We're getting steady requests from small hosting rooms for a plain rack power strip: one rack unit high, no display, no network, nothing to set up. It feeds ten servers from one 208 V single-phase supply, two live lines and earth. The servers come with ordinary C14-ended cords and draw up to 10 A each, 24 A continuous in all. The wall has a locking L6-30 socket up to 3 m from the rack. If one server shorts or overloads, at least half of them must stay on. We expect to sell 20,000 a year.

It goes in a standard EIA-310 rack: 450 mm between posts, 482.6 mm panel width, M6 holes 465.1 mm apart across and 31.75 mm apart in height, and a 44.45 mm space. Other equipment uses the back of the same slot, so everything has to be reached from the aisle, and the unit can't take more than 100 mm front to back, cords not counted. One person holds it up with one hand while driving the screws, so keep it under 3.5 kg with its cord. A screwdriver should be the only tool needed to fit or remove it.

People are rough with these. A server plug gets shoved in at up to 80 N; it should stay put by itself but come out by hand, so 10 to 50 N. The supply cord has to stand the usual 156 N pull. A 12 mm test finger mustn't reach anything live, with at least 2 mm through air and 2.5 mm over surfaces between the poles and to earth. Earth resistance from the supply plug to the case and to every outlet is 0.1 ohm at most. It's for dry rooms up to 40 °C, and no fan please.

**Design reasoning**

**What has to fit across 444 mm**

The rack settles the outside. The posts stand 450 mm apart and something must reach from the case to the rack holes on each side. With 2 mm bracket legs, a 444 mm case makes 448 mm and leaves 1 mm a side. The height is 43.6 mm in a 44.45 mm space.

All cords and switches must be on the face, because the back of the slot is taken. Ten C13 outlets use most of it. A C13 recess is about 30 x 22 mm. Lying down, with 2 mm between recesses, ten take 320 mm. Two breakers at 50.8 mm and a 26.5 mm cord collar bring that to 448 mm, more than the case. Upright, the pitch drops to 24 mm and the same sum is 368 mm. So the outlets stand upright, in two banks of five.

The number of breakers follows from "half must stay on". One breaker for everything fails that. One per outlet would be kindest to the user, but ten breakers are 508 mm long, and at 38.2 mm high they can't be stacked. Two it is, one per bank. Both supply lines are live, so each breaker has two poles. An even split of 24 A is 12 A a bank. A 15 A breaker at 80% carries exactly that and allows no uneven loading, so I choose 20 A, good for 16 A continuous. I take the hydraulic-magnetic type, whose trip current hardly moves with temperature, since the case will be warm.

From the left the face carries cord, breaker, five outlets, breaker, five outlets.

**Thirty sockets without thirty wires**

Wiring each socket separately needs 30 terminals inside a 1U case. Instead, each bank has three copper rails, one per pole and one for earth, each with a single 6.35 x 0.8 mm push-on tab. That makes six terminals. A rail is 8 mm wide and 0.8 mm thick. Beside a 2.1 mm rivet hole, 4.72 mm² is left, so 16 A gives 3.4 A/mm². The tab's detent hole narrows it to 3.72 mm² and 4.3 A/mm², but only for a couple of millimetres and inside the terminal.

I could fold the spring contacts from the rail's own sheet and save the rivets. At 0.8 mm, though, a leaf of the same shape is (0.8/0.6)³ = 2.4 times as stiff as one of 0.6 mm, and the plug would pull far too hard. So the contacts are separate 0.6 mm phosphor bronze strips, five leaves on a band, riveted to both sides of the rail. A 2 mm pin opens a 0.7 mm gap, moving each leaf 0.65 mm. At an estimated 16 N/mm that is about 10 N. Six leaves press with 60 N, so friction between 0.17 and 0.63 gives 10 to 38 N of pull.

The outlet body is one moulding for five outlets in flame-retardant, glass-filled nylon. Ribs hold the rails upright, and walls between the poles run 5.5 mm back from the floor, past the rivet heads. A second moulding snaps in behind and takes the push on the plugs through eight catches.

**The sheet and what hangs on it**

The case is a front shell, which carries everything, and a shallow rear cover. Both are 1.2 mm galvanised steel. With powder on both sides that is about 1.34 mm. Bare 1.5 mm sheet would come to 1.64 mm, and the bought cord bushing takes 1.6 mm at most. At 2 mm, the two pieces would also gain about 0.7 kg and the unit would reach 3.8 kg.

The height is a tight sum. The breakers go in from behind, between the two lips that the cover slides over. Breaker 38.2 mm, 0.2 mm of play, then a lip, a 0.2 mm gap and the cover on each side make 43.6 mm. The lips therefore stay free of powder.

The depth is another chain. Breaker terminals end 61.2 mm behind the face. The line splices sit behind the first bank, with wires that pass behind those terminals, and reach 72.5 mm. A 0.5 mm polycarbonate liner in the cover begins at 75.3 mm, and the case ends at 77 mm.

At each end the brackets need M4 threads. Tapped straight into 1.2 mm sheet, they would have 1.7 turns. An angled end plate behind each end flap has drawn collars, 2.5 mm through, which give 3.6 turns, and the plate doubles the thin flap.

The cord is 3.66 m long with 10 AWG cores. A two-part bushing kinks and squeezes it, then locks in a double-D hole whose flats stop it turning. It sits near the left end, so the left bracket takes about 145 N of a 156 N pull. That acts 9.55 mm from the rack screws to the middle of the leg: 145 x 9.55 / 29.1 mm³ = 48 MPa at the fold of a 2 mm steel bracket, about a third of the 140 MPa at which DC01 steel may begin to yield.

The earth of the outlets, shell and cover never relies on painted joints. The cord's earth lands on a stud in the face, whose seat is kept bare, under its own nut. A second lug there feeds both earth rails by wire, and another wire bonds the cover.

**Making 20,000 a year**

This volume carries progressive dies for the shell, cover, end plates, brackets and contacts. They ask for one thickness per piece, relieved corners and holes clear of the bends. The breaker windows end 1.35 mm from a fold, so they must be pierced after folding. The shell's and cover's end flaps are finished on a brake, and their cut edges are brushed by hand because wires and fingers pass them. The rails are blanked flat, tumbled and tinned. The outlet body needs a mould with two slides, for its snap tongues and windows; the back needs none. The liner is cut with a steel-rule die. Breakers, cord set, bushing, terminals, splices, rivets, studs and screws are bought.

**Putting it together**

Contacts are riveted to the rails, three rails drop into each body, and the back snaps in. Studs and clinch nuts are pressed into the shell, and the end plates are screwed behind it. The bushing is closed on the cord with pliers and pushed into the face, and the earth lugs go on. The banks snap in from the front; the breakers enter from behind and take four screws each. Terminals go onto the rails. The line splices are crimped outside the case and laid in behind the first bank, then the breaker terminals go on. The lined cover gets its earth lug, slides over the lips and takes four screws. The brackets ship loose.

**Check against the brief**

- Rack fit: met. 448 mm between posts, 43.6 mm high, ears to 482.6 mm, slots on the standard centres.
- Depth: met, 86 mm of the 100 allowed, including the 9 mm cord collar.
- Mass: met at 3.1 kg against 3.5, but it is no light unit. The cord is 1.2 kg of it and the shell and cover about 1.1 kg.
- Ten servers, 24 A, half staying on: met for an overload that opens its bank's breaker, as long as the servers are spread so that neither bank draws more than 16 A. Missed for a smaller one: beside a bank at 12 A, the other can stay at 20 A, and those 32 A can open the building's 30 A breaker. Breakers of 15 A would make that 27 A, if their trip curve proves tight enough, but leave each bank 12 A continuous, and three servers at 7 A already put 14 A on one. So the buyer must choose before release: 15 A breakers and only loads that split evenly, or 20 A breakers and this risk. To be tested for a dead short, which may trip the building's breaker as well; if it does, each bank needs a faster breaker or a fuse. Nothing in the unit limits the total, either. Two banks at 16 A would draw 32 A, and then the building's 30 A breaker can drop everything. With no meter, the user must do that sum, so the case needs a label stating 24 A, which isn't in the model yet.
- Supply reach of 3 m: met for a unit near the socket's height, with 0.5 m to spare, as 0.16 m lies inside the case; missed from the top of a tall rack if the cord must run down and along the floor. From 2 m up that takes at least 5 m, but at 0.33 kg/m the 0.4 kg left under the limit buys only 1.2 m more. To ask the buyer before release: will the unit always sit low in the rack, or may it weigh more with a longer cord? Until the buyer answers, the model still has the 3.66 m cord and the 20 A breakers.
- Screwdriver only, from the aisle: met, provided that the rack's M6 screws take a screwdriver; they don't come with the unit.
- Plug pull of 10 to 50 N: to be tested. The estimate is 10 to 38 N, with no margin at the slippery end, and nothing latches the plug. The leaves' gap must shrink before release: 0.5 mm would give 12 to 45 N.
- Plug push of 80 N: to be tested. The outlets at both ends of a bank lie beyond the outer catches, one of them by 15.4 mm, and a plug there puts more than half its push on each of the nearest two. If they slip, they must reach deeper than 0.65 mm.
- Cord pull of 156 N: to be tested. The bushing is rated for it, but its shoulders reach only 0.8 mm behind the sheet. Should it pull out, it needs deeper ones.
- Test finger: met; the outlet slots are 4.8 x 2.4 mm, the finger 12 mm.
- Spacing: met in the outlets. Facing rivet heads are at least 2.6 mm apart even ignoring the wall between them, and slot mouths have 4.2 mm of surface between them. Met at the breakers too, whose bare tabs are 18.3 mm apart and 9.2 mm from the lips. Every unit gets an insulation test.
- Earth: to be tested. The cord's earth core is 0.0175 x 3.66 / 5.26 = 12 milliohm and the inner wires add a few; the joints decide the rest.
- 40 °C without a fan: to be tested. I estimate 8 W of loss over 0.11 m² of case, roughly 9 °C of rise in free air, and more with equipment close above and below. One outlet must carry its 10 A in that test.

A fit to watch in assembly is the breaker between the lips, with 0.1 mm a side. Folds can vary by more, so the tolerances must be added up before release.

design.py (build123d, millimetres) builds the pieces and their assembly, and ends with product, the parts list, where each made piece names the folder of its shop programs. Its other words: bodies: what moves as one, the first standing still; joins: how the copies of a body hold; joints: a tree, each at 0 in the pose drawn; holds_by: the pair that keeps a setting, or hand, or load; stops: copies that meet at the end of a range; cables: drawn only; order: each copy with the way it comes from, and how far; show: about six seconds of the product at work; beside: lies by the product; yearly: how many are made in a year; spec: the ratings, loads, sizes and flows of such a product; tools: tool points with their payload.

FILE: design.py
"""Basic 1U rack power distribution unit: 208 V, 30 A, ten C13 outlets behind two breakers."""
from math import cos, radians, sin, tan

from build123d import *

# Pieces are drawn as seen from the aisle: x along the case, y up, z out of the face.
# Case
LENGTH, HEIGHT, DEPTH = 444, 43.6, 77
SHEET, BEND_R = 1.2, 1
CORNER = SHEET + BEND_R
GAP = 0.4
EDGE_BREAK = 0.2  # the open cut edges of shell and cover are brushed before the powder coat
SEAM = 53
FLAP_H, FLAP_ROOT = 42.6, 38.2
JOGGLE_AT, JOGGLE_ANGLE, LIP_END, LIP_PLAY = 50.5, 30, 67, 0.2  # the lip under the cover
COVER_SCREW_XS, COVER_SCREW_DEPTH = (-101, 77), 61
FACE_SCREW_IN, FACE_SCREW_PITCH = 6.5, 22.5
RACK_HOLE_D, RACK_HOLE_PITCH, RACK_HOLE_DEPTH = 4.8, 25.4, 21
RACK_HOLES = [(y * RACK_HOLE_PITCH / 2, RACK_HOLE_DEPTH + k * RACK_HOLE_PITCH) for y in (-1, 1) for k in (0, 1)]
SINK_DEPTH = 0.7
HOLE_PLAY, LONG_PLAY = 0.25, 0.4  # a side, round a moulding in its punched and coated hole, and at the ends of a bank
PLATE_H, PLATE_DEPTH, PLATE_BEND_R, FOOT_W, PLATE_R = 38, SEAM - GAP, 0.6, 9.6, 2  # end plate
LINER_L, LINER_H, LINER_T, LINER_R = 426, 38, 0.5, 3

# Screws: thread, pitch, head, head angle, head height, length
CASE_SCREW = (3, 0.5, 5.5, 90, 1.2, 5)  # the undercut head ends inside the sheet
BREAKER_SCREW = (3.5, 0.8, 6.6, 100, 1.3, 4.8)  # 6-32 UNC
BRACKET_SCREW = (4, 0.7, 7.5, 90, 1.6, 8)

CASE_NUT, NUT_SHANK = (3, 4.2, 6.3, 1.5), 0.9  # self-clinching nut in the lips: thread, hole, body, height
FOOT_THREAD, BRACKET_THREAD = (3, 1.1), (4, 1.3)  # tapped collars of the end plate: thread, height
DRAW_IN = 0.25  # the drawn mouth of a foot's collar clears the screw's head

# Places on the face
CORD_X, BREAKER_X, BANK_PITCH = -200.5, -152, 199
BREAKER_TO_BANK, STUD_TO_BREAKER, STUD_Y = 96, 34, -12
BREAKER_XS = [BREAKER_X, BREAKER_X + BANK_PITCH]
BANK_XS = [x + BREAKER_TO_BANK for x in BREAKER_XS]
STUD_XS = [x - STUD_TO_BREAKER for x in BREAKER_XS]
COVER_STUD_Y, COVER_STUD_DEPTH = -9, 64  # the cover's earth stud, in its left end

# Outlet bank: IEC 60320 C13 boss and slots, for pins 2 x 4
OUTLETS, OUTLET_PITCH = 5, 24
OUTLET_XS = [(k - (OUTLETS - 1) / 2) * OUTLET_PITCH for k in range(OUTLETS)]
BOSS_W, BOSS_H, BOSS_DEPTH, BOSS_CHAMFER, BOSS_R = 15.8, 23, 18, 5, 2.5
PIN_PITCH = 7
PINS = [(-2, PIN_PITCH), (2, 0), (-2, -PIN_PITCH)]  # line 1, earth, line 2
SLOT_W, SLOT_H, SLOT_LEAD = 4.8, 2.4, 0.2
RECESS_W, RECESS_H, RECESS_CHAMFER, RECESS_R = 22, 30, 7, 4  # at its floor, for the shroud of an IEC 60320 sheet E plug
FLANGE_L, FLANGE_H, FLANGE_T, FLANGE_R, FLANGE_EDGE = 124, 36, 2, 2, 0.6
DRAFT, WALL, PLAY = 0.5, 1.6, 0.15
WALL_R, ROOT_R, NOTCH_R = 0.8, 0.6, 0.4  # inside corners: wall to wall, wall to floor, and in the web between two recesses
BODY_L, BODY_H, BODY_DEPTH, BODY_R = 121.4, 32.8, 29.8, WALL_R + WALL  # behind the face
FLOOR = BOSS_DEPTH - FLANGE_T + WALL
POCKET_H, DIVIDER, BARRIER_H = 20, 1.1, 5.5  # a boss's three pockets, whose dividers run on between the rails
POST_W, POST_T, POST_L = 2.2, 1.4, 4.5  # beside each slot, reaching into the contact's mouth
SNAP_X, SNAP_W, SNAP_L, SLIT, BARB = 8.6, 3, 12.5, 1.2, 0.85  # snap tongues
SNAP_XS = [x + SNAP_X for x in OUTLET_XS]
CATCH_XS = SNAP_XS[:-1]  # next to the end wall the body is too stiff for a catch
GRIP, TAKE_UP = 1.25, 0.4  # a barb's sloped catch wedges behind a sheet of 1.3 to 1.5 with its coat
TAB_W, TAB_T, TAB_L, TAB_X, DETENT_D, DETENT_IN = 6.35, 0.8, 11, -12, 1.7, 4.5  # IEC 61210 push-on tab
RAIL_L, RAIL_W, RAIL_R, RAIL_PLAY = 105, 8, 0.4, 0.2
CONTACT_T, CONTACT_W, CONTACT_R = 0.6, 7.2, 1.2
PACK = TAB_T + 2 * CONTACT_T  # a rail between its two contact strips
BAND_Y = (TAB_T + CONTACT_T) / 2
CONTACT_LINE = [(BAND_Y, -RAIL_W), (BAND_Y, 1.2), (1.6, 3.8), (0.6, 12.4), (1.7, 14)]  # band, root, knee, throat and tip of a leaf
RIVET_D, RIVET_HOLE, RIVET_HEAD_D, RIVET_HEAD_H, RIVET_AT = 2, 2.1, 3.5, 1.2, 3.5
RIVETS = [(x, -RIVET_AT) for x in OUTLET_XS]
GUIDE_T, GUIDE_PLAY, LEAD_IN = 1.2, 0.05, 0.8  # the ribs that hold a rail upright
BACK_AT = FLOOR + RAIL_W + RAIL_PLAY
BACK_T, CATCH = 2, 0.65

# Breaker
INSERT_PITCH, POLE_PITCH = 42.2, 19.1
BREAKER_L, BREAKER_H, BREAKER_DEPTH, INSERT_L = 50.8, 2 * POLE_PITCH, 44, 5
BREAKER_TAB_X, BREAKER_TAB_L = 17, 9
BEZEL_L, BEZEL_H, BEZEL_T, BEZEL_Y = 32, 18, 1.5, 9
ROCKER_R, ROCKER_H, ROCKER_KINK, ROCKER_THROW = 11, 15, -3, 20
PIVOT_Z, PIVOT_D, WELL = -1, 3, 5

# Cord entry
CORD_D, CORE_D, WIRE_D = 16, 4.2, 3.3  # 3 x 10 AWG cord
COLLAR_D, COLLAR_FLATS, COLLAR_T, COLLAR_EDGE = 31, 26.5, 9, 0.8
CORD_HOLE_D, CORD_HOLE_FLATS = 24.5, 22.5  # double-D hole
SHANK_L, SHANK_TAPER, SHOULDER, MOUTH_R = 15, 5, 0.8, 1.5  # the shoulders reach so far behind the sheet
PANEL_MAX = 1.6  # the thickest sheet, with its coat, that goes between collar and shoulders
SHANK_END, KEEPER_END = -4, -2  # where the bushing's open shank and the keeper end in x, so that pliers can close them further
CORD_PLAY, KINK, BITE = 0.3, 3.5, 1.2
CORD_WAY = [(COLLAR_T, 0, 0), (5.5, 0, 0), (3, 0, BITE), (-4, KINK, BITE), (-11, 0, BITE), (-SHANK_L, 0, 0)]  # z, the cord's offset, each half's bite
CORD_IN, CORD_OUT, CORD_BEND_R, CORD_TURN, CORD_RUN = 19, 61, 35, 78, 160  # the 3.66 m cord is drawn short
PLUG_D, PLUG_L, BOOT_L, BLADE_CIRCLE, BLADE_T, BLADE_L = 48, 50, 35, 25.4, 1.8, 22  # NEMA L6-30P
BLADE_ARC, NECK_ARC, NECK_L, EARTH_BLADE_L, HOOK = 50, 32, 10, 25, 4.5

# Terminals
STUD_D, STUD_L, COVER_STUD_L, NUT_AF, NUT_H, WASHER_T = 4, 12, 8, 7, 3.2, 0.5
RING_D, RING_T, RING_REACH, BARREL_D, BARREL_L = 8, 1, 9, 5.6, 11
FLAG_W, FLAG_T, FLAG_L, FLAG_REACH, FLAG_SLOT, FLAG_GRIP = 10, 6.2, 16, 12, 9.5, 0.06
SPLICE_D, SPLICE_L, SPLICE_X, SPLICE_DEPTH = 10, 30, -80, 67.5

# Rack bracket, supplied loose: EIA-310 1U
RACK_W, RACK_HOLES_W, RACK_HOLES_H, RACK_SLOT_L, RACK_SLOT_W = 482.6, 465.1, 31.75, 9, 6.6
BRACKET_T, BRACKET_BEND_R, BRACKET_L, BRACKET_R, BRACKET_SINK = 2, 1.2, 55, 2, 1.2
EAR = (RACK_W - LENGTH) / 2

UP = (Align.CENTER, Align.CENTER, Align.MIN)
DOWN = (Align.CENTER, Align.CENTER, Align.MAX)

# Centre lines of the folded sections, from the first fold outward
TOP, END = (HEIGHT - SHEET) / 2, (LENGTH - SHEET) / 2
JOGGLE = SHEET + LIP_PLAY
JOGGLE_END = JOGGLE_AT + JOGGLE / tan(radians(JOGGLE_ANGLE))
SHELL_SIDE = [(TOP, -SHEET / 2), (TOP, -JOGGLE_AT), (TOP - JOGGLE, -JOGGLE_END), (TOP - JOGGLE, -LIP_END)]
SHELL_END = [(END, -SHEET / 2), (END, GAP - SEAM)]
COVER_SIDE = [(TOP, -SHEET / 2), (TOP, SEAM - DEPTH)]
COVER_END = [(END, -SHEET / 2), (END, SEAM - DEPTH)]
INNER_L, INNER_H = LENGTH - 2 * (SHEET + GAP), HEIGHT - 2 * (SHEET + GAP)
FOOT_X = FACE_SCREW_IN - SHEET
PLATE_LINE = [(FOOT_X + FOOT_W / 2, -SHEET / 2), (SHEET / 2, -SHEET / 2), (SHEET / 2, SHEET - PLATE_DEPTH)]
BRACKET_LINE = [(EAR, -BRACKET_T / 2), (BRACKET_T / 2, -BRACKET_T / 2), (BRACKET_T / 2, -BRACKET_L)]
FACE_SCREWS = [(x * (LENGTH / 2 - FACE_SCREW_IN), y * FACE_SCREW_PITCH / 2) for x in (-1, 1) for y in (-1, 1)]
INSERTS = [(x * INSERT_PITCH / 2, y * POLE_PITCH / 2) for x in (-1, 1) for y in (-1, 1)]
BREAKER_SCREWS = [(bx + x, y) for bx in BREAKER_XS for x, y in INSERTS]
CORD_END = (-CORD_RUN * sin(radians(CORD_TURN)), CORD_OUT + CORD_RUN * cos(radians(CORD_TURN)))
DETENT = (TAB_X, DETENT_IN - TAB_L - RAIL_W)
BREAKER_TABS = [(x * BREAKER_TAB_X, y * POLE_PITCH / 2) for x in (-1, 1) for y in (1, -1)]


def folded(points, thickness=SHEET, radius=BEND_R):
    """The section of a sheet that is folded along a centre line."""
    with BuildSketch() as section:
        with BuildLine():
            FilletPolyline(*points, radius=radius + thickness / 2)
        trace(line_width=thickness)
    return section.sketch


def both_sides(half):
    return [(-u, v) for u, v in reversed(half)] + half


def sink_hole(screw, depth=SINK_DEPTH):
    """The hole under a countersink of that depth."""
    return screw[2] - 2 * depth * tan(radians(screw[3] / 2))


def countersink(screw, through=SHEET, depth=SINK_DEPTH):
    with BuildPart() as tool:
        Cone(sink_hole(screw, depth) / 2, screw[2] / 2, depth, align=DOWN)
        Cylinder(sink_hole(screw, depth) / 2, through, align=DOWN)
    return tool.part


def flanges(plane, line, width):
    """Two opposite flanges past their folds, with their cut edges broken."""
    with BuildPart() as pair:
        with BuildSketch(plane):
            add(folded(both_sides(line)))
            with Locations((0, -CORNER)):
                Rectangle(2 * LENGTH, DEPTH, align=(Align.CENTER, Align.MAX), mode=Mode.INTERSECT)
        extrude(amount=width / 2, both=True)
        chamfer((pair.faces().filter_by(plane) + pair.faces().filter_by(Plane.XY)).edges(), EDGE_BREAK)
    return pair.part


def tray(side, end, side_length, end_height):
    """A face with four flanges, which widen past their folds to close the corners."""
    with BuildPart() as part:
        for plane, line, fold, width in ((Plane.YZ, side, LENGTH - 2 * CORNER, side_length), (Plane.XZ, end, FLAP_ROOT, end_height)):
            with BuildSketch(plane):
                add(folded(both_sides(line)))
                with Locations((0, -CORNER - EDGE_BREAK)):
                    Rectangle(2 * LENGTH, DEPTH, align=(Align.CENTER, Align.MAX), mode=Mode.SUBTRACT)
            extrude(amount=fold / 2, both=True)
            add(flanges(plane, line, width))
    return part.part


def cover_screw_places(height, z):
    return [Location((x, y * height / 2, z), (-90 * y, 0, 0)) for y in (1, -1) for x in COVER_SCREW_XS]


def make_front_shell():
    with BuildPart() as shell:
        add(tray(SHELL_SIDE, SHELL_END, INNER_L, FLAP_H))
        with BuildSketch():
            with Locations((CORD_X, 0)):
                Circle(CORD_HOLE_D / 2)
            Rectangle(LENGTH, CORD_HOLE_FLATS, mode=Mode.INTERSECT)
            with Locations(*[(x, 0) for x in BANK_XS]):
                RectangleRounded(BODY_L + 2 * LONG_PLAY, BODY_H + 2 * HOLE_PLAY, BODY_R)
            with Locations(*[(x, BEZEL_Y) for x in BREAKER_XS]):
                RectangleRounded(BEZEL_L + 2 * HOLE_PLAY, BEZEL_H + 2 * HOLE_PLAY, BEND_R)
            with Locations(*[(x, STUD_Y) for x in STUD_XS]):
                Circle(STUD_D / 2)
        extrude(amount=-SHEET, mode=Mode.SUBTRACT)
        with Locations(*FACE_SCREWS):
            add(countersink(CASE_SCREW), mode=Mode.SUBTRACT)
        with Locations(*BREAKER_SCREWS):
            add(countersink(BREAKER_SCREW), mode=Mode.SUBTRACT)
        with Locations(*[Location((x * LENGTH / 2, y, -depth), (0, 90 * x, 0)) for x in (-1, 1) for y, depth in RACK_HOLES]):
            CounterSinkHole(RACK_HOLE_D / 2, RACK_HOLE_D / 2 + EDGE_BREAK, SHEET, 90)
        with Locations(*cover_screw_places(HEIGHT - 2 * JOGGLE, -COVER_SCREW_DEPTH)):
            Hole(CASE_NUT[1] / 2, SHEET)
    return shell.part


def make_rear_cover():
    with BuildPart() as cover:
        add(tray(COVER_SIDE, COVER_END, LENGTH, INNER_H))
        with Locations(*cover_screw_places(HEIGHT, COVER_SCREW_DEPTH - DEPTH)):
            add(countersink(CASE_SCREW), mode=Mode.SUBTRACT)
        with Locations(Location((-LENGTH / 2, -COVER_STUD_Y, COVER_STUD_DEPTH - DEPTH), (0, -90, 0))):
            Hole(STUD_D / 2, SHEET)
    return cover.part


def make_end_plate():
    """Backs the end flap; its tapped collars take the face's and the rack bracket's screws"""
    feet = [(FOOT_X, y * FACE_SCREW_PITCH / 2) for y in (-1, 1)]
    with BuildPart() as plate:
        with BuildSketch(Plane.XZ):
            add(folded(PLATE_LINE, radius=PLATE_BEND_R))
        extrude(amount=PLATE_H / 2, both=True)
        fillet(plate.edges().filter_by(Axis.X).group_by(Axis.Z)[0], PLATE_R)
        with BuildSketch():
            with Locations((FOOT_X + FOOT_W / 2, 0)):
                Rectangle(2 * (FOOT_X + FOOT_W), HEIGHT)
            with Locations(*[(0, y) for _, y in feet]):
                SlotCenterToCenter(2 * FOOT_X, FOOT_W, mode=Mode.SUBTRACT)
        extrude(amount=-(SHEET + PLATE_BEND_R + SHEET), mode=Mode.SUBTRACT)
        on_feet = [Location((x, y, -SHEET), (180, 0, 0)) for x, y in feet]
        on_leg = [Location((SHEET, y, SHEET - depth), (0, 90, 0)) for y, depth in RACK_HOLES]
        for places, (thread, height) in ((on_feet, FOOT_THREAD), (on_leg, BRACKET_THREAD)):
            with Locations(*places):
                Cylinder((thread + SHEET) / 2, height, align=UP)
                Hole(thread / 2, 2 * SHEET)
        with Locations(*feet):
            CounterSinkHole(FOOT_THREAD[0] / 2, FOOT_THREAD[0] / 2 + DRAW_IN, SHEET, CASE_SCREW[3])
    return plate.part


def make_liner():
    with BuildPart() as liner:
        with BuildSketch():
            RectangleRounded(LINER_L, LINER_H, LINER_R)
        extrude(amount=LINER_T)
    return liner.part


def make_rack_bracket():
    with BuildPart() as bracket:
        with BuildSketch(Plane.XZ):
            add(folded(BRACKET_LINE, BRACKET_T, BRACKET_BEND_R))
        extrude(amount=HEIGHT / 2, both=True)
        fillet(bracket.edges().filter_by(Axis.X).group_by(Axis.Z)[0] + bracket.edges().filter_by(Axis.Z).group_by(Axis.X)[-1], BRACKET_R)
        with BuildSketch():
            with Locations(*[((RACK_HOLES_W - LENGTH) / 2, y * RACK_HOLES_H / 2) for y in (-1, 1)]):
                SlotOverall(RACK_SLOT_L, RACK_SLOT_W)
        extrude(amount=-BRACKET_T, mode=Mode.SUBTRACT)
        with Locations(*[Location((BRACKET_T, y, -depth), (0, 90, 0)) for y, depth in RACK_HOLES]):
            add(countersink(BRACKET_SCREW, BRACKET_T, BRACKET_SINK), mode=Mode.SUBTRACT)
    return bracket.part


def drafted(outline, start, end, angle=DRAFT, radius=0):
    """Each face of the outline extruded from z = start to end, narrowing by the angle; the radius rounds its narrow end."""
    solids = []
    for face in outline.faces():
        with BuildPart() as prism:
            extrude(Pos(Z=start) * face, amount=end - start, dir=(0, 0, 1))
            draft(prism.faces().sort_by(Axis.Z)[1:-1], Plane((0, 0, start), z_dir=(0, 0, end - start)), angle)
            if radius:
                fillet(min(prism.faces().filter_by(Plane.XY), key=lambda cap: cap.area).edges(), radius)
        solids.append(prism.part)
    return solids


def keyed_outline(width, height, key, radius):
    """The C13 outline: two corners chamfered on the earth side, two rounded."""
    with BuildSketch() as outline:
        Rectangle(width, height)
        chamfer(outline.vertices().group_by(Axis.X)[-1], key)
        fillet(outline.vertices().group_by(Axis.X)[0], radius)
    return outline.sketch


def funnel(width, height, length, lead):
    """A slot up through a wall, with a chamfered mouth on top."""
    with BuildPart() as slot:
        Box(width, height, length, align=UP)
        with BuildSketch(Plane.XY.offset(length)):
            Rectangle(width + 2 * lead, height + 2 * lead)
        extrude(amount=-lead, taper=45)
    return slot.part


def barb():
    """A ramp on the body's upper wall, whose sloped end wedges behind the face."""
    side, tip = BODY_H / 2, -GRIP - TAKE_UP
    with BuildPart() as ramp:
        with BuildSketch(Plane.YZ):
            Polygon((side - BARB, -GRIP), (side - BARB, -SNAP_L), (side + BARB, tip - BARB), (side + BARB, tip), (side, -GRIP), align=None)
        extrude(amount=SNAP_W / 2, both=True)
    return ramp.part


def rail_guide():
    """A cross rib between two rails, chamfered to lead them in."""
    with BuildPart() as guide:
        with BuildSketch(Plane.XY.offset(-FLOOR)):
            Rectangle(GUIDE_T, PIN_PITCH - PACK - 2 * GUIDE_PLAY)
        extrude(amount=-RAIL_W, taper=DRAFT)
        chamfer(guide.edges().group_by(Axis.Z)[0].filter_by(Axis.X), LEAD_IN)
    return guide.part


def wall_cutter():
    """Frees the snap tongues in the body's upper wall, and opens the windows for the back's catches."""
    with BuildPart() as cutter:
        with BuildSketch(Plane.XZ.offset(WALL + 2 * PLAY - BODY_H / 2)):
            with Locations(*[(x, 0) for x in SNAP_XS]):
                Rectangle(SNAP_W + 2 * SLIT, GRIP + SNAP_L, align=(Align.CENTER, Align.MAX))
            with Locations(*[(x, -GRIP) for x in SNAP_XS]):
                Rectangle(SNAP_W, SNAP_L, align=(Align.CENTER, Align.MAX), mode=Mode.SUBTRACT)
            with Locations(*[(x, -BACK_AT - BACK_T) for x in CATCH_XS]):
                Rectangle(SNAP_W + 2 * SLIT, BACK_T + PLAY, align=(Align.CENTER, Align.MIN))
        extrude(amount=-2 * WALL)
    return cutter.part

def make_outlet_body():
    edge, left, right = BODY_H / 2 - WALL, SNAP_X - SNAP_W / 2 - SLIT, BODY_L / 2 - WALL - OUTLET_XS[-1]
    with BuildSketch() as recess:
        add(keyed_outline(RECESS_W, RECESS_H, RECESS_CHAMFER, RECESS_R))
        add(keyed_outline(BOSS_W, BOSS_H, BOSS_CHAMFER, BOSS_R), mode=Mode.SUBTRACT)
    with BuildSketch() as barriers:  # between the poles, from the boss's front wall to past the rivets
        with GridLocations(0, PIN_PITCH, 1, 2):
            Rectangle(BODY_L - WALL, DIVIDER)
    with BuildSketch() as pockets:  # for the three contacts in each boss
        Rectangle(BOSS_W - 2 * WALL, POCKET_H)
        chamfer(pockets.vertices().group_by(Axis.X)[-1], BOSS_CHAMFER - 1)
        add(barriers.sketch, mode=Mode.SUBTRACT)
        fillet(pockets.vertices(), WALL_R)
    with BuildSketch() as corners:  # cored out behind the snap tongues
        Polygon((left, edge), (right, edge - right + left), (right, edge), align=None)
        fillet(corners.vertices().group_by(Axis.X)[-1].sort_by(Axis.Y)[-1], WALL_R)
        fillet(corners.vertices().sort_by(Axis.Y)[0], NOTCH_R)
        mirror(about=Plane.XZ)
    with BuildSketch() as posts:  # they keep each contact's mouth behind its slot
        with Locations(*PINS), GridLocations(SLOT_W + POST_W, 0, 2, 1):
            Rectangle(POST_W, POST_T)
    with BuildPart() as body:
        with BuildSketch(mode=Mode.PRIVATE) as flange:
            RectangleRounded(FLANGE_L, FLANGE_H, FLANGE_R)
        add(drafted(flange.sketch, 0, FLANGE_T, 2 * DRAFT))
        fillet(body.edges().group_by(Axis.Z)[-1], FLANGE_EDGE)
        with BuildSketch(mode=Mode.PRIVATE) as box:
            RectangleRounded(BODY_L, BODY_H, BODY_R)
        add(drafted(box.sketch, 0, -BODY_DEPTH))
        with BuildSketch(mode=Mode.PRIVATE) as rail_room:
            RectangleRounded(BODY_L - 2 * WALL, 2 * edge, WALL_R)
        add(drafted(rail_room.sketch, -FLOOR, -BODY_DEPTH, -DRAFT), mode=Mode.SUBTRACT)
        add(drafted(barriers.sketch, -FLOOR, -FLOOR - BARRIER_H))
        fillet(body.edges().filter_by_position(Axis.Z, -FLOOR - PLAY, -FLOOR + PLAY), ROOT_R)
        with GridLocations(OUTLET_PITCH, PIN_PITCH, OUTLETS - 1, len(PINS) + 1):
            add(rail_guide())
        with GridLocations(OUTLET_PITCH, 0, OUTLETS, 1):
            add(drafted(recess.sketch, FLANGE_T - BOSS_DEPTH, FLANGE_T, -DRAFT, ROOT_R), mode=Mode.SUBTRACT)
            for cores, radius in ((pockets, ROOT_R), (corners, 0)):
                add(drafted(cores.sketch, -FLOOR, 0, radius=radius), mode=Mode.SUBTRACT)
                add(drafted(cores.sketch, -FLOOR, -FLOOR - WALL, -DRAFT), mode=Mode.SUBTRACT)  # on through the floor's fillets
            add(drafted(posts.sketch, 0, -POST_L))
            with Locations(*PINS):
                add(funnel(SLOT_W, SLOT_H, FLANGE_T, SLOT_LEAD), mode=Mode.SUBTRACT)
        with Locations(*[Location((x, 0), turn) for x in SNAP_XS for turn in (0, 180)]):
            add(barb())
        add(wall_cutter(), mode=Mode.SUBTRACT)
        mirror(wall_cutter(), Plane.XZ, mode=Mode.SUBTRACT)
    return body.part


def make_outlet_back():
    """Shuts the rails in and snaps into the body's windows"""
    edge = BODY_H / 2 - WALL
    with BuildPart() as back:
        with BuildSketch(Plane.XY.offset(-BACK_T)):
            RectangleRounded(BODY_L - 2 * WALL - 2 * HOLE_PLAY, 2 * edge - PLAY, BEND_R)
        extrude(amount=BACK_T, taper=2 * DRAFT)
        with BuildSketch(*[Plane.YZ.offset(x) for x in CATCH_XS]):
            Polygon(*both_sides([(edge + CATCH, -BACK_T), (edge + CATCH, 0.5 - BACK_T), (edge - PLAY, 0)]), align=None)
        extrude(amount=SNAP_W / 2 + SLIT - 2 * PLAY, both=True)
        with Locations(*[(x + TAB_X, y, -BACK_T) for x, y in PINS]):
            add(funnel(TAB_W + 2 * PLAY, TAB_T + 2 * HOLE_PLAY, BACK_T, LEAD_IN), mode=Mode.SUBTRACT)
    return back.part


def rail_outline():
    """Corners of the flat rail, with the push-on tab backward."""
    tab = [(TAB_X + x, -RAIL_W - y) for x, y in both_sides([(TAB_W / 2 - 1, TAB_L), (TAB_W / 2, TAB_L - 1), (TAB_W / 2, 0)])]
    return [(RAIL_L / 2, -RAIL_W), (RAIL_L / 2, 0), (-RAIL_L / 2, 0), (-RAIL_L / 2, -RAIL_W), *tab]


def make_bus_rail():
    with BuildPart() as rail:
        with BuildSketch(Plane.XZ) as outline:
            Polygon(*rail_outline(), align=None)
            fillet(outline.vertices(), RAIL_R)
            with Locations(DETENT):
                Circle(DETENT_D / 2, mode=Mode.SUBTRACT)
            with Locations(*RIVETS):
                Circle(RIVET_HOLE / 2, mode=Mode.SUBTRACT)
        extrude(amount=TAB_T / 2, both=True)
    return rail.part


def make_contact():
    """Five leaves on one band. One is riveted to each side of a rail; a 2 mm pin spreads two leaves from a gap of 0.7, at 10 N each"""
    with BuildPart() as contact:
        with BuildSketch(Plane.YZ):
            add(folded(CONTACT_LINE, CONTACT_T, CONTACT_R))
        extrude(amount=RAIL_L / 2, both=True)
        with BuildSketch(Plane.XZ):
            with GridLocations(OUTLET_PITCH, 0, OUTLETS + 1, 1):
                RectangleRounded(OUTLET_PITCH - CONTACT_W, FLOOR, RAIL_R, align=(Align.CENTER, Align.MIN))
            with Locations(*RIVETS):
                Circle(RIVET_HOLE / 2)
        extrude(amount=PIN_PITCH, both=True, mode=Mode.SUBTRACT)
    return contact.part


def make_rivet():
    """As set"""
    with BuildPart() as rivet:
        with BuildSketch(Plane.XZ):
            Rectangle(RIVET_D / 2, PACK, align=(Align.MIN, Align.MAX))
            with BuildLine():
                rim, crown = (RIVET_HEAD_D / 2, 0), (0, RIVET_HEAD_H)
                TangentArc(crown, rim, tangent=(1, 0))
                Polyline(rim, (0, 0), crown)
            make_face()
            mirror(about=Plane.XZ.offset(PACK / 2))
        revolve()
    return rivet.part


def cord_channel(side):
    """The cord's kinked way past the bushing's bed (side 1) or past the keeper (-1), open to the other side."""
    with BuildPart() as channel:
        for z, offset, bite in CORD_WAY:
            with BuildSketch(Plane.XY.offset(z)):
                with Locations((offset - side * (bite + COLLAR_D / 2), 0)):
                    SlotCenterToCenter(COLLAR_D, CORD_D + 2 * CORD_PLAY)
        loft(ruled=True)
    return channel.part


def bushing_outside():
    """Both halves, closed: the collar, the neck in the face's hole, and two solid shoulders behind it."""
    neck, flats = CORD_HOLE_D - 2 * PLAY, CORD_HOLE_FLATS - 2 * PLAY
    with BuildPart() as outside:
        with BuildSketch():
            Circle(COLLAR_D / 2)
            Rectangle(COLLAR_FLATS, COLLAR_D, mode=Mode.INTERSECT)
        extrude(amount=COLLAR_T)
        fillet(outside.edges().group_by(Axis.Z)[-1], COLLAR_EDGE)
        with Locations((0, 0, COLLAR_T)):
            Hole(CORD_D / 2 + 2 * CORD_PLAY, 2 * MOUTH_R)
        fillet(outside.faces().sort_by(Axis.Z)[-1].inner_wires()[0].edges(), MOUTH_R)
        with BuildSketch():
            Circle(neck / 2)
            Rectangle(neck, flats, mode=Mode.INTERSECT)
        extrude(amount=-PANEL_MAX)
        with BuildSketch(mode=Mode.PRIVATE) as shoulders:
            SlotCenterToCenter(2 * (PLAY + SHOULDER), neck)
            Rectangle(COLLAR_D, flats, mode=Mode.INTERSECT)
        add(drafted(shoulders.sketch, -PANEL_MAX, -SHANK_L, SHANK_TAPER))
    return outside.part


def make_cord_bushing():
    """Open on its left, where the cord is laid in; two ribs with a hollow between them are its bed."""
    with BuildPart() as bushing:
        add(bushing_outside())
        add(cord_channel(1), mode=Mode.SUBTRACT)
        with Locations((SHANK_END, 0, 0)):
            Box(COLLAR_D, COLLAR_D, SHANK_L, align=(Align.MAX, Align.CENTER, Align.MAX), mode=Mode.SUBTRACT)
    return bushing.part


def make_cord_keeper():
    """Closes the bushing and kinks the cord into its hollow; the cord presses both shoulders out behind the face"""
    with BuildPart() as keeper:
        add(bushing_outside())
        with Locations((KEEPER_END, 0, 0)):
            Box(COLLAR_D, CORD_D + CORD_PLAY, 2 * SHANK_L, align=(Align.MAX, Align.CENTER, Align.CENTER), mode=Mode.INTERSECT)
        add(cord_channel(-1), mode=Mode.SUBTRACT)
    return keeper.part


def make_breaker():
    with BuildPart() as breaker:
        with Locations((0, 0, -SHEET)):
            Box(BREAKER_L, BREAKER_H, BREAKER_DEPTH, align=DOWN)
            with Locations(*INSERTS):
                CounterSinkHole(BREAKER_SCREW[0] / 2, BREAKER_SCREW[0] / 2 + GAP, INSERT_L, BREAKER_SCREW[3])
        with BuildSketch(Plane.XY.offset(-SHEET)):
            with Locations((0, BEZEL_Y)):
                RectangleRounded(BEZEL_L, BEZEL_H, BEND_R)
        extrude(amount=SHEET + BEZEL_T)
        fillet(breaker.edges().group_by(Axis.Z)[-1], 0.3)
        with Locations((0, BEZEL_Y, PIVOT_Z)):
            Box(2 * ROCKER_R + 2 * PLAY, ROCKER_H + 2 * PLAY, 2 * WELL, mode=Mode.SUBTRACT)
            Cylinder(PIVOT_D / 2 + 0.05, BEZEL_H - 0.6, rotation=(90, 0, 0), mode=Mode.SUBTRACT)
        with Locations(*[(x, y, -SHEET - BREAKER_DEPTH) for x, y in BREAKER_TABS]):
            Box(TAB_W, TAB_T, BREAKER_TAB_L, align=DOWN)
    return breaker.part


def make_rocker():
    """Its two undersides are the stops."""
    top, far, throw = BEZEL_T - PIVOT_Z, 2 * ROCKER_R, radians(ROCKER_THROW)
    on_stop = [(x * cos(throw) + WELL * sin(throw), x * sin(throw) - WELL * cos(throw)) for x in (WELL, far)]
    with BuildPart() as rocker:
        with BuildSketch(Plane.XZ) as profile:
            Polygon((-far, top), (-far, -WELL), (-WELL, -WELL), *on_stop, (far, top + (far - ROCKER_KINK) * tan(throw)), (ROCKER_KINK, top), align=None)
            Circle(ROCKER_R, mode=Mode.INTERSECT)
            fillet(profile.vertices().sort_by(Axis.Y)[-1], 1.2)
        extrude(amount=ROCKER_H / 2, both=True)
        Cylinder(PIVOT_D / 2, BEZEL_H - 0.8, rotation=(90, 0, 0))
    return rocker.part


def make_screw(thread, pitch, head, angle, height, length):
    """Countersunk, with a cross recess; the head is low, for thin sheet."""
    with BuildPart() as screw:
        Cone(head / 2 - height * tan(radians(angle / 2)), head / 2, height, align=DOWN)
        Cylinder(thread / 2, length, align=DOWN)
        for plane in (Plane.XZ, Plane.YZ):
            with BuildSketch(plane):
                Polygon(*both_sides([(thread / 6, -thread / 2), (0.3 * head, 0)]), align=None)
            extrude(amount=thread / 8, both=True, mode=Mode.SUBTRACT)
    return screw.part


def make_clinch_nut():
    thread, hole, body, height = CASE_NUT
    with BuildPart() as nut:
        Cylinder(body / 2, height, align=UP)
        Cylinder(hole / 2, NUT_SHANK, align=DOWN)
        Hole(thread / 2)
    return nut.part


def make_stud(length):
    with BuildPart() as stud:
        Cylinder(STUD_D / 2, length, align=UP)
        chamfer(stud.edges().sort_by(Axis.Z)[-1], 0.45)
    return stud.part


def make_nut():
    with BuildPart() as nut:
        with BuildSketch():
            RegularPolygon(NUT_AF / 2, 6, major_radius=False)
            Circle(STUD_D / 2, mode=Mode.SUBTRACT)
        extrude(amount=NUT_H)
    return nut.part


def make_toothed_washer():
    with BuildPart() as washer:
        with BuildSketch():
            Circle(RING_D / 2)
            Circle(STUD_D / 2 + PLAY, mode=Mode.SUBTRACT)
            with PolarLocations(RING_D / 2, 8):
                Rectangle(2, 1, mode=Mode.SUBTRACT)
        extrude(amount=WASHER_T)
    return washer.part


def make_ring_lug():
    with BuildPart() as lug:
        with BuildSketch():
            Circle(RING_D / 2)
            Rectangle(RING_REACH, BARREL_D - 1, align=(Align.MIN, Align.CENTER))
            Circle(STUD_D / 2 + PLAY, mode=Mode.SUBTRACT)
        extrude(amount=RING_T)
        with Locations((RING_REACH, 0, 0)):
            Cylinder(BARREL_D / 2, BARREL_L, align=UP)
    return lug.part


def make_flag_terminal():
    """Insulated push-on receptacle; its wire leaves along -x."""
    with BuildPart() as flag:
        Box(FLAG_W, FLAG_T, FLAG_L, align=DOWN)
        with Locations((-FLAG_REACH / 2, 0, FLAG_T / 2 - FLAG_L)):
            Box(FLAG_REACH, FLAG_T, FLAG_T)
        fillet(flag.edges().filter_by(Axis.X), 1)
        with Locations((0, 0, -FLAG_SLOT)):
            add(funnel(TAB_W + PLAY, TAB_T - FLAG_GRIP, FLAG_SLOT, LEAD_IN), mode=Mode.SUBTRACT)
    return flag.part


def make_splice():
    with BuildPart() as splice:
        Cylinder(SPLICE_D / 2, SPLICE_L, rotation=(0, 90, 0))
        chamfer(splice.edges().filter_by(GeomType.CIRCLE), 0.5)
    return splice.part


def make_cord_end():
    """The stretch of the jacket that the bushing kinks and bites; the rest of the cord is among the cables."""
    with BuildPart() as jacket:
        for z, offset, _ in (*CORD_WAY, (-CORD_IN, 0, 0)):
            with BuildSketch(Plane.XY.offset(z)):
                with Locations((offset, 0)):
                    Circle(CORD_D / 2)
        loft(ruled=True)
    return jacket.part


def make_plug():
    """The cord enters at the origin."""
    with BuildPart() as plug:
        Cone(CORD_D / 2 + 2, CORD_D / 2 + 6, BOOT_L, align=UP)
        with Locations((0, 0, BOOT_L)):
            Cylinder(PLUG_D / 2, PLUG_L, align=UP)
        fillet(plug.edges().filter_by(GeomType.CIRCLE).group_by(SortBy.RADIUS)[-1].sort_by(Axis.Z)[0], 6)
    return plug.part


def make_plug_blade(length=BLADE_L, hook=0):
    """Notched at its root, so that it locks when twisted; the earth blade is longer, and its hook keys the plug."""
    with BuildPart() as blade:
        for start, arc in ((0, NECK_ARC), (NECK_L, BLADE_ARC)):
            with BuildSketch(Plane.XZ):
                with Locations((BLADE_CIRCLE / 2, BOOT_L + PLUG_L + start)):
                    Rectangle(BLADE_T, length - start, align=(Align.CENTER, Align.MIN))
            revolve(revolution_arc=arc)
        if hook:
            with Locations((BLADE_CIRCLE / 2, 0, BOOT_L + PLUG_L)):
                Box(hook, BLADE_T, length, align=(Align.MAX, Align.MIN, Align.MIN))
    return blade.part


def point(x, y, depth):
    """A place in the product: along the case, above its middle, behind its face."""
    return [x, depth, HEIGHT / 2 + y]


def on_face(x=0, y=0, depth=0):
    return Location(point(x, y, depth), (90, 0, 0))


INWARD = Rot(X=180)
RAILS = [(bank + x, y) for bank in BANK_XS for x, y in PINS]
TERMINAL_DEPTHS = SHEET + BREAKER_DEPTH, BACK_AT + BACK_T  # on breakers, on rails
STUDS = [on_face(x, STUD_Y) * INWARD for x in STUD_XS] + [on_face(-LENGTH / 2, COVER_STUD_Y, COVER_STUD_DEPTH) * Rot(Y=90)]
STACK = WASHER_T + RING_T + NUT_H  # each lug lies between a toothed washer and a nut of its own
LUGS = [STUDS[stud] * Location((0, 0, SHEET + level * STACK), turn)  # cord, outlets, both ends of the cover's wire
        for stud, level, turn in ((0, 0, 165), (0, 1, -80), (1, 0, -115), (2, 0, 90))]
BREAKER_WIRE, RAIL_WIRE = (depth + FLAG_L - FLAG_T / 2 for depth in TERMINAL_DEPTHS)
SPLICES = [*[(SPLICE_X, y * POLE_PITCH / 2, SPLICE_DEPTH) for y in (1, -1)], (BREAKER_X, 0, BREAKER_WIRE)]  # both lines, earth; the flags of breaker 1 all face the line splices
PLUG_PLACE = on_face(CORD_X + CORD_END[0], (PLUG_D - HEIGHT) / 2, -CORD_END[1]) * Rot(Y=-CORD_TURN)
KIT_Y = DEPTH + 25  # the brackets and their screws lie behind the case

if __name__ == "__main__":
    end_plate, body, back, rail, contact = make_end_plate(), make_outlet_body(), make_outlet_back(), make_bus_rail(), make_contact()
    breaker, rocker, bracket, blade = make_breaker(), make_rocker(), make_rack_bracket(), make_plug_blade()
    case_screw, breaker_screw, bracket_screw = make_screw(*CASE_SCREW), make_screw(*BREAKER_SCREW), make_screw(*BRACKET_SCREW)
    case_nut, rivet = make_clinch_nut(), make_rivet()
    stud, washer, nut, lug, flag, splice = make_stud(STUD_L), make_toothed_washer(), make_nut(), make_ring_lug(), make_flag_terminal(), make_splice()
    assembly = Compound(children=[
        on_face() * make_front_shell(),  # Front shell-1
        on_face(depth=DEPTH) * INWARD * make_rear_cover(),  # Rear cover-1
        on_face(depth=DEPTH - SHEET) * make_liner(),  # Liner-1
        *[on_face(x * (LENGTH / 2 - SHEET), 0, SHEET) * Rot(Z=90 + 90 * x) * end_plate for x in (-1, 1)],  # End plate
        *[on_face() * place * INWARD * case_nut for place in cover_screw_places(HEIGHT - 2 * (JOGGLE + SHEET), -COVER_SCREW_DEPTH)],  # Case nut
        *[on_face(x, y) * case_screw for x, y in FACE_SCREWS],  # Case screw
        *[on_face() * place * case_screw for place in cover_screw_places(HEIGHT, -COVER_SCREW_DEPTH)],  # Case screw
        *[on_face(x) * body for x in BANK_XS],  # Outlet body
        *[on_face(x, 0, BACK_AT) * back for x in BANK_XS],  # Outlet back
        *[on_face(x, y, FLOOR) * rail for x, y in RAILS],  # Bus rail
        *[on_face(x, y, FLOOR) * Rot(Z=turn) * contact for x, y in RAILS for turn in (0, 180)],  # Contact
        *[Pos(point(x + along, y + PACK / 2, FLOOR + RIVET_AT)) * rivet for x, y in RAILS for along in OUTLET_XS],  # Rivet
        *[on_face(x) * breaker for x in BREAKER_XS],  # Breaker
        *[on_face(x, BEZEL_Y, -PIVOT_Z) * rocker for x in BREAKER_XS],  # Rocker
        *[on_face(x, y) * breaker_screw for x, y in BREAKER_SCREWS],  # Breaker screw
        on_face(CORD_X) * make_cord_bushing(),  # Cord bushing-1
        on_face(CORD_X) * make_cord_keeper(),  # Cord keeper-1
        *[place * stud for place in STUDS[:2]],  # Earth stud
        STUDS[2] * make_stud(COVER_STUD_L),  # Cover stud-1
        *[place * washer for place in LUGS],  # Toothed washer
        *[place * Pos(Z=WASHER_T) * lug for place in LUGS],  # Earth lug
        *[place * Pos(Z=WASHER_T + RING_T) * nut for place in LUGS],  # Earth nut
        *[on_face(bx + x, y, TERMINAL_DEPTHS[0]) * Rot(Z=180 * (x > 0 or bx < SPLICE_X)) * flag for bx in BREAKER_XS for x, y in BREAKER_TABS],  # Flag terminal
        *[on_face(x + TAB_X, y, TERMINAL_DEPTHS[1]) * flag for x, y in RAILS],  # Flag terminal
        *[on_face(*place) * splice for place in SPLICES],  # Splice
        on_face(CORD_X) * make_cord_end(),  # Cord end-1
        PLUG_PLACE * make_plug(),  # Plug-1
        *[PLUG_PLACE * Rot(Z=turn) * blade for turn in (120, 240)],  # Plug blade
        PLUG_PLACE * make_plug_blade(EARTH_BLADE_L, HOOK),  # Plug earth blade-1
        *[Location((x * 25, KIT_Y, 0), (0, 0, 90 - 90 * x)) * Rot(Y=-90) * bracket for x in (-1, 1)],  # Rack bracket
        *[Location((x * 6, KIT_Y + y * 5, 0), (180, 0, 0)) * bracket_screw for x in (-1, 1) for y in (-3, -1, 1, 3)],  # Bracket screw
    ])


def copies(name, first, last):
    return [f"{name}-{k}" for k in range(first, last + 1)]


def wire(d, colour, *through):
    return {"d": d, "finish": f"{colour} plastic", "through": [["case", list(at), list(way)] for at, way in through]}


RIGHT, LEFT, IN, OUT, ABOVE, BELOW = [1, 0, 0], [-1, 0, 0], [0, 1, 0], [0, -1, 0], [0, 0, 1], [0, 0, -1]
LANE = 2.5  # two wires enter a splice so far either side of its axis
NEAR_RUN, FAR_RUN, WIRE_TURN = SPLICE_DEPTH - LANE, SPLICE_DEPTH + LANE, 42
FLAG_END = BREAKER_TAB_X + FLAG_REACH

LUG_ENDS = [list((place * Pos(RING_REACH, 0, WASHER_T + BARREL_L)).position) for place in LUGS]
LUG_TURNS = [[x, WIRE_TURN, z] for x, _, z in LUG_ENDS]
TURN_IN = CORD_BEND_R * tan(radians(CORD_TURN / 2))
FROM_PLUG = [sin(radians(CORD_TURN)), cos(radians(CORD_TURN)), 0]

EARTH_IN, EARTH_OUT = BREAKER_X - SPLICE_L / 2, BREAKER_X + SPLICE_L / 2
EARTH_FLAGS = [point(x + PINS[1][0] + TAB_X - FLAG_REACH, 0, RAIL_WIRE) for x in BANK_XS]
cables = [
    wire(CORD_D, "black", (PLUG_PLACE.position, FROM_PLUG), (point(CORD_X - TURN_IN * FROM_PLUG[0], 0, -CORD_OUT - TURN_IN * FROM_PLUG[1]), FROM_PLUG),
         (point(CORD_X, 0, TURN_IN - CORD_OUT), IN), (point(CORD_X, 0, CORD_IN), IN)),
    wire(CORE_D, "green", (point(CORD_X + 3.5, 0, CORD_IN), IN), (point(CORD_X + 9, -6, WIRE_TURN), BELOW), (LUG_ENDS[0], OUT)),  # slack, so that earth breaks last
    wire(CORE_D, "green", (LUG_ENDS[1], IN), (LUG_TURNS[1], IN), (point(EARTH_IN, 0, BREAKER_WIRE), RIGHT)),
    wire(WIRE_D, "green", (point(EARTH_OUT, 0, BREAKER_WIRE - LANE), RIGHT), (EARTH_FLAGS[0], RIGHT)),
    wire(WIRE_D, "green", (point(EARTH_OUT, 0, BREAKER_WIRE + LANE), RIGHT), (point(BREAKER_XS[1] + FLAG_END, 0, BREAKER_WIRE), RIGHT), (EARTH_FLAGS[1], RIGHT)),
    wire(WIRE_D, "green", (LUG_ENDS[3], RIGHT), (point(BREAKER_X - FLAG_END, 0, FAR_RUN), RIGHT), (point(BREAKER_XS[1] - 2 * FLAG_END, -LANE, FAR_RUN), RIGHT),
         (LUG_TURNS[2], OUT), (LUG_ENDS[2], OUT)),  # the cover's earth, long enough to lay the cover aside
]
for (x, y, depth), (pin_x, pin_y), colour in zip(SPLICES, PINS[::2], ("black", "red")):
    left, right = x - SPLICE_L / 2, x + SPLICE_L / 2
    cables += [  # each line's core is 145 long, so that its splice is crimped outside the case and then laid in behind bank 1
        wire(CORE_D, colour, (point(CORD_X - 2, y / 3, CORD_IN), IN), (point(CORD_X - 2, y / 2, WIRE_TURN), IN), (point(BREAKER_X - BREAKER_TAB_X, y, FAR_RUN), RIGHT),
             (point(left, y, FAR_RUN), RIGHT)),
        wire(WIRE_D, colour, (point(left, y, NEAR_RUN), LEFT), (point(BREAKER_X + BREAKER_TAB_X, y, NEAR_RUN), LEFT),
             (point(BREAKER_X - BREAKER_TAB_X + FLAG_REACH, y, BREAKER_WIRE), LEFT)),
        wire(WIRE_D, colour, (point(right, y, depth), RIGHT), (point(BREAKER_XS[1] - FLAG_END, y, BREAKER_WIRE), RIGHT)),
        *[wire(WIRE_D, colour, (point(breaker_x + FLAG_END, y, BREAKER_WIRE), RIGHT), (point(bank_x + pin_x + TAB_X - FLAG_REACH, pin_y, RAIL_WIRE), RIGHT))
          for breaker_x, bank_x in zip(BREAKER_XS, BANK_XS)],
    ]


def contacts_on(rail):
    return copies("Contact", 2 * rail - 1, 2 * rail)


def rivets_on(rail):
    return copies("Rivet", OUTLETS * (rail - 1) + 1, OUTLETS * rail)


def rail_steps(k):
    strips = [{"put": [name], "from": way, "travel": 10} for name, way in zip(contacts_on(k), (ABOVE, BELOW))]
    return {"group": f"rail {k}", "steps": [{"put": [f"Bus rail-{k}"]}, *strips, {"put": rivets_on(k), "from": ABOVE, "travel": 10}]}


def bank_steps(k):
    rails = [{"put": [f"@rail {n}"], "from": IN, "travel": 35} for n in range(3 * k - 2, 3 * k + 1)]
    return {"group": f"bank {k}", "steps": [{"put": [f"Outlet body-{k}"]}, *rails, {"put": [f"Outlet back-{k}"], "from": IN, "travel": 20}]}


def lug_steps(k, way):
    return [{"put": [f"{name}-{k}"], "from": way, "travel": 70} for name in ("Toothed washer", "Earth lug", "Earth nut")]


VOLTS, LINE_RAILS = 208, (1, 3, 4, 6)
PAINT, NYLON = "#38393c paint", "#3a3b3e plastic"
BREAKER = "two-pole hydraulic-magnetic circuit breaker 250 V 20 A, rocker switch, 6.35 tabs"
STRAIN_RELIEF = "two-part strain relief bushing for 16 mm round cord, double-D hole 24.5 x 22.5, panels to 1.6, UL 635, 156 N"
CORD_SET = "mains cord 3 x 10 AWG, 3.66 m, with moulded plug NEMA L6-30P 250 V 30 A"


def bought_screw(name, screw):
    thread = {"male": True, "d": screw[0], "pitch": screw[1], "from": [0, 0, -screw[4]], "to": [0, 0, -screw[5]]}
    return {"bought": f"countersunk screw {name}, cross recess", "material": "steel", "finish": "blackened steel", "threads": [thread]}


def female(screw, start, end):
    return {"male": False, "d": screw[0], "pitch": screw[1], "from": list(start), "to": list(end)}


product = {
    "name": "Basic 1U rack power distribution unit, 208 V 30 A, ten C13 outlets",
    "yearly": 20000,
    "pieces": {
        "Front shell": {"folder": "front_shell", "material": "galvanised steel DX51D", "finish": PAINT},
        "Rear cover": {"folder": "rear_cover", "material": "galvanised steel DX51D", "finish": PAINT},
        "End plate": {"folder": "end_plate", "material": "steel DC01", "finish": "zinc steel"},
        "Rack bracket": {"folder": "rack_bracket", "material": "steel DC01", "finish": PAINT},
        "Liner": {"folder": "liner", "material": "PC V0", "finish": "white plastic"},
        "Outlet body": {"folder": "outlet_body", "material": "PA6-GF30 V0", "finish": NYLON},
        "Outlet back": {"folder": "outlet_back", "material": "PA6-GF30 V0", "finish": NYLON},
        "Bus rail": {"folder": "bus_rail", "material": "copper", "finish": "tin"},
        "Contact": {"folder": "contact", "material": "phosphor bronze", "finish": "tin"},
        "Rivet": {"bought": "RIVET 2x2", "material": "copper", "finish": "tin"},
        "Cord bushing": {"bought": STRAIN_RELIEF, "material": "PA6 V0", "finish": NYLON},
        "Cord keeper": {"bought": STRAIN_RELIEF, "material": "PA6 V0", "finish": NYLON},
        "Breaker": {"bought": BREAKER, "finish": NYLON, "grams": 125,
                    "threads": [female(BREAKER_SCREW, (x, y, -SHEET), (x, y, -SHEET - INSERT_L)) for x, y in INSERTS]},
        "Rocker": {"bought": BREAKER, "material": "PA6 V0", "finish": NYLON, "grams": 3},
        # Cord end, plug and the thick cable are one bought cord set; the end is drawn again as a solid for the grip
        "Cord end": {"bought": "jacketed end of the mains cord 3 x 10 AWG, soft PVC", "material": "TPE", "finish": "black plastic"},
        "Plug": {"bought": CORD_SET, "material": "PVC", "finish": "black plastic", "grams": 110},
        "Plug blade": {"bought": CORD_SET, "material": "brass C260", "finish": "brass"},
        "Plug earth blade": {"bought": CORD_SET, "material": "brass C260", "finish": "brass"},
        "Case screw": bought_screw("M3x5, undercut head", CASE_SCREW),
        "Breaker screw": bought_screw("6-32 x 3/16, 100 degree head", BREAKER_SCREW),
        "Bracket screw": bought_screw("M4x8, undercut head", BRACKET_SCREW),
        "Case nut": {"bought": "CLINCH M3"},
        "Earth stud": {"bought": "STUD M4x12", "finish": "blackened steel"},
        "Cover stud": {"bought": "STUD M4x8"},
        "Earth nut": {"bought": "ISO4032 M4"},
        "Toothed washer": {"bought": "toothed lock washer DIN 6797 A M4", "material": "spring steel", "finish": "zinc steel"},
        "Earth lug": {"bought": "crimp ring terminal M4, bent, 12-10 AWG", "material": "copper", "finish": "tin", "grams": 2},
        "Flag terminal": {"bought": "insulated push-on flag terminal 6.35 x 0.8, 12 AWG, 24 A", "material": "brass C260", "finish": "yellow plastic", "grams": 2},
        "Splice": {"bought": "insulated parallel crimp splice connector, 10 AWG with 2 x 12 AWG, 40 A", "material": "copper", "finish": "white plastic", "grams": 5},
    },
    "bodies": {"case": [], "rocker 1": ["Rocker-1"], "rocker 2": ["Rocker-2"]},
    "joins": [
        *[[rivet, layer, "stake"] for k in range(1, 7) for rivet in rivets_on(k) for layer in (f"Bus rail-{k}", *contacts_on(k))],
        *[[f"Outlet back-{k}", f"Outlet body-{k}", "snap"] for k in (1, 2)],
        *[[name, "Front shell-1", "snap"] for name in ("Outlet body-1", "Outlet body-2", "Cord bushing-1", "Cord keeper-1")],
        # Studs and clinch nuts are not held by a tight fit: their knurl swages the sheet into a groove in their shank
        *[[name, "Front shell-1", "press"] for name in (*copies("Earth stud", 1, 2), *copies("Case nut", 1, 4))],
        ["Cover stud-1", "Rear cover-1", "press"],
        # A flag terminal grips with sprung rolls, and its dimple drops into the tab's hole
        *[[f"Flag terminal-{k + 1}", f"Breaker-{k // 4 + 1}", "press"] for k in range(8)],
        *[[f"Flag terminal-{k + 8}", f"Bus rail-{k}", "press"] for k in range(1, 7)],
        *[["Cord end-1", name, "clamp"] for name in ("Cord bushing-1", "Cord keeper-1")],  # kinked and squeezed between the two halves
        ["Liner-1", "Rear cover-1", "glue"],  # self-adhesive
    ],
    "joints": [{"name": f"breaker {k}", "type": "hinge", "on": "case", "moves": f"rocker {k}", "at": point(x, BEZEL_Y, -PIVOT_Z), "axis": ABOVE,
                "range": [0, ROCKER_THROW], "holds_by": [f"Rocker-{k}", f"Breaker-{k}"]} for k, x in enumerate(BREAKER_XS, 1)],
    "stops": [{"joint": f"breaker {k}", "at": at, "between": [f"Rocker-{k}", f"Breaker-{k}"]} for k in (1, 2) for at in (0, ROCKER_THROW)],
    "cables": cables,
    "beside": [*copies("Rack bracket", 1, 2), *copies("Bracket screw", 1, 8)],
    # Studs and nuts are pressed into seats that the powder coat leaves bare; the terminals come crimped on their wires
    "order": [
        *[rail_steps(k) for k in range(1, 7)],
        *[bank_steps(k) for k in (1, 2)],
        {"put": ["Front shell-1"]},
        {"put": copies("Case nut", 1, 2), "path": [[0, 0, -5], [0, 15, 0]]},
        {"put": copies("Case nut", 3, 4), "path": [[0, 0, 5], [0, 15, 0]]},
        {"put": copies("Earth stud", 1, 2), "from": OUT, "travel": 15},
        {"put": copies("End plate", 1, 2), "from": IN, "travel": 70},
        {"put": copies("Case screw", 1, 4), "from": OUT, "travel": 10},
        # Bushing pliers close the two halves on the cord by their flats until the shoulders pass the hole
        {"group": "cord grip", "steps": [{"put": ["Cord end-1"]}, {"put": ["Plug-1", *copies("Plug blade", 1, 2), "Plug earth blade-1"], "from": ABOVE, "travel": 50},
                                         {"put": ["Cord bushing-1"], "from": RIGHT, "travel": 30}, {"put": ["Cord keeper-1"], "from": LEFT, "travel": 20}]},
        {"put": ["@cord grip"], "from": OUT, "travel": 20},
        *[step for k in range(1, 4) for step in lug_steps(k, IN)],
        *[{"put": [f"@bank {k}"], "from": OUT, "travel": 40} for k in (1, 2)],
        *[{"put": [f"Breaker-{k}", f"Rocker-{k}"], "from": IN, "travel": 80} for k in (1, 2)],
        {"put": copies("Breaker screw", 1, 8), "from": OUT, "travel": 10},
        {"put": copies("Flag terminal", 9, 14), "from": IN, "travel": 45},
        # The line splices are crimped 90 behind the lips while their branch wires hang free; the earth splice comes on its harness
        {"put": copies("Splice", 1, 3), "from": IN, "travel": 90},
        {"put": copies("Flag terminal", 1, 8), "from": IN, "travel": 45},
        {"group": "cover", "steps": [{"put": ["Rear cover-1"]}, {"put": ["Cover stud-1"], "from": LEFT, "travel": 10},
                                     {"put": ["Liner-1"], "from": OUT, "travel": 30}, *lug_steps(4, RIGHT)]},
        {"put": ["@cover"], "from": IN, "travel": 25},
        {"put": copies("Case screw", 5, 6), "from": ABOVE, "travel": 10},
        {"put": copies("Case screw", 7, 8), "from": BELOW, "travel": 10},
        {"put": [*copies("Rack bracket", 1, 2), *copies("Bracket screw", 1, 8)], "from": ABOVE, "travel": 50},
    ],
    "show": [{"move": {f"breaker {k}": to}, "seconds": 1.5} for to in (ROCKER_THROW, 0) for k in (1, 2)],
    "spec": {
        "volts": VOLTS, "watts": 4992, "ip": 20,
        "grams": 3100,  # with the brackets, and 1200 for the length of the cord, which is only drawn
        "loads": [{"on": "Cord end-1", "newtons": 156, "way": OUT}, {"on": "Outlet body-1", "newtons": 50, "way": OUT}, {"on": "Outlet back-1", "newtons": 80, "way": IN}],
        "mates": [["Outlet body-1", "C13"], ["Plug-1", "L6-30P"], ["End plate-1", "M4"]],  # with the loose brackets on, also rack 19 1U
        "swap": {"pull": OUT, "grip": "Front shell-1", "tools": True},
        "amps": {f"Bus rail-{k}": 16 for k in LINE_RAILS},  # 80% of a breaker's 20 A; the unit takes 24 A in all
        "live": {name: VOLTS for k in LINE_RAILS for name in (f"Bus rail-{k}", *contacts_on(k), *rivets_on(k))},
    },
}
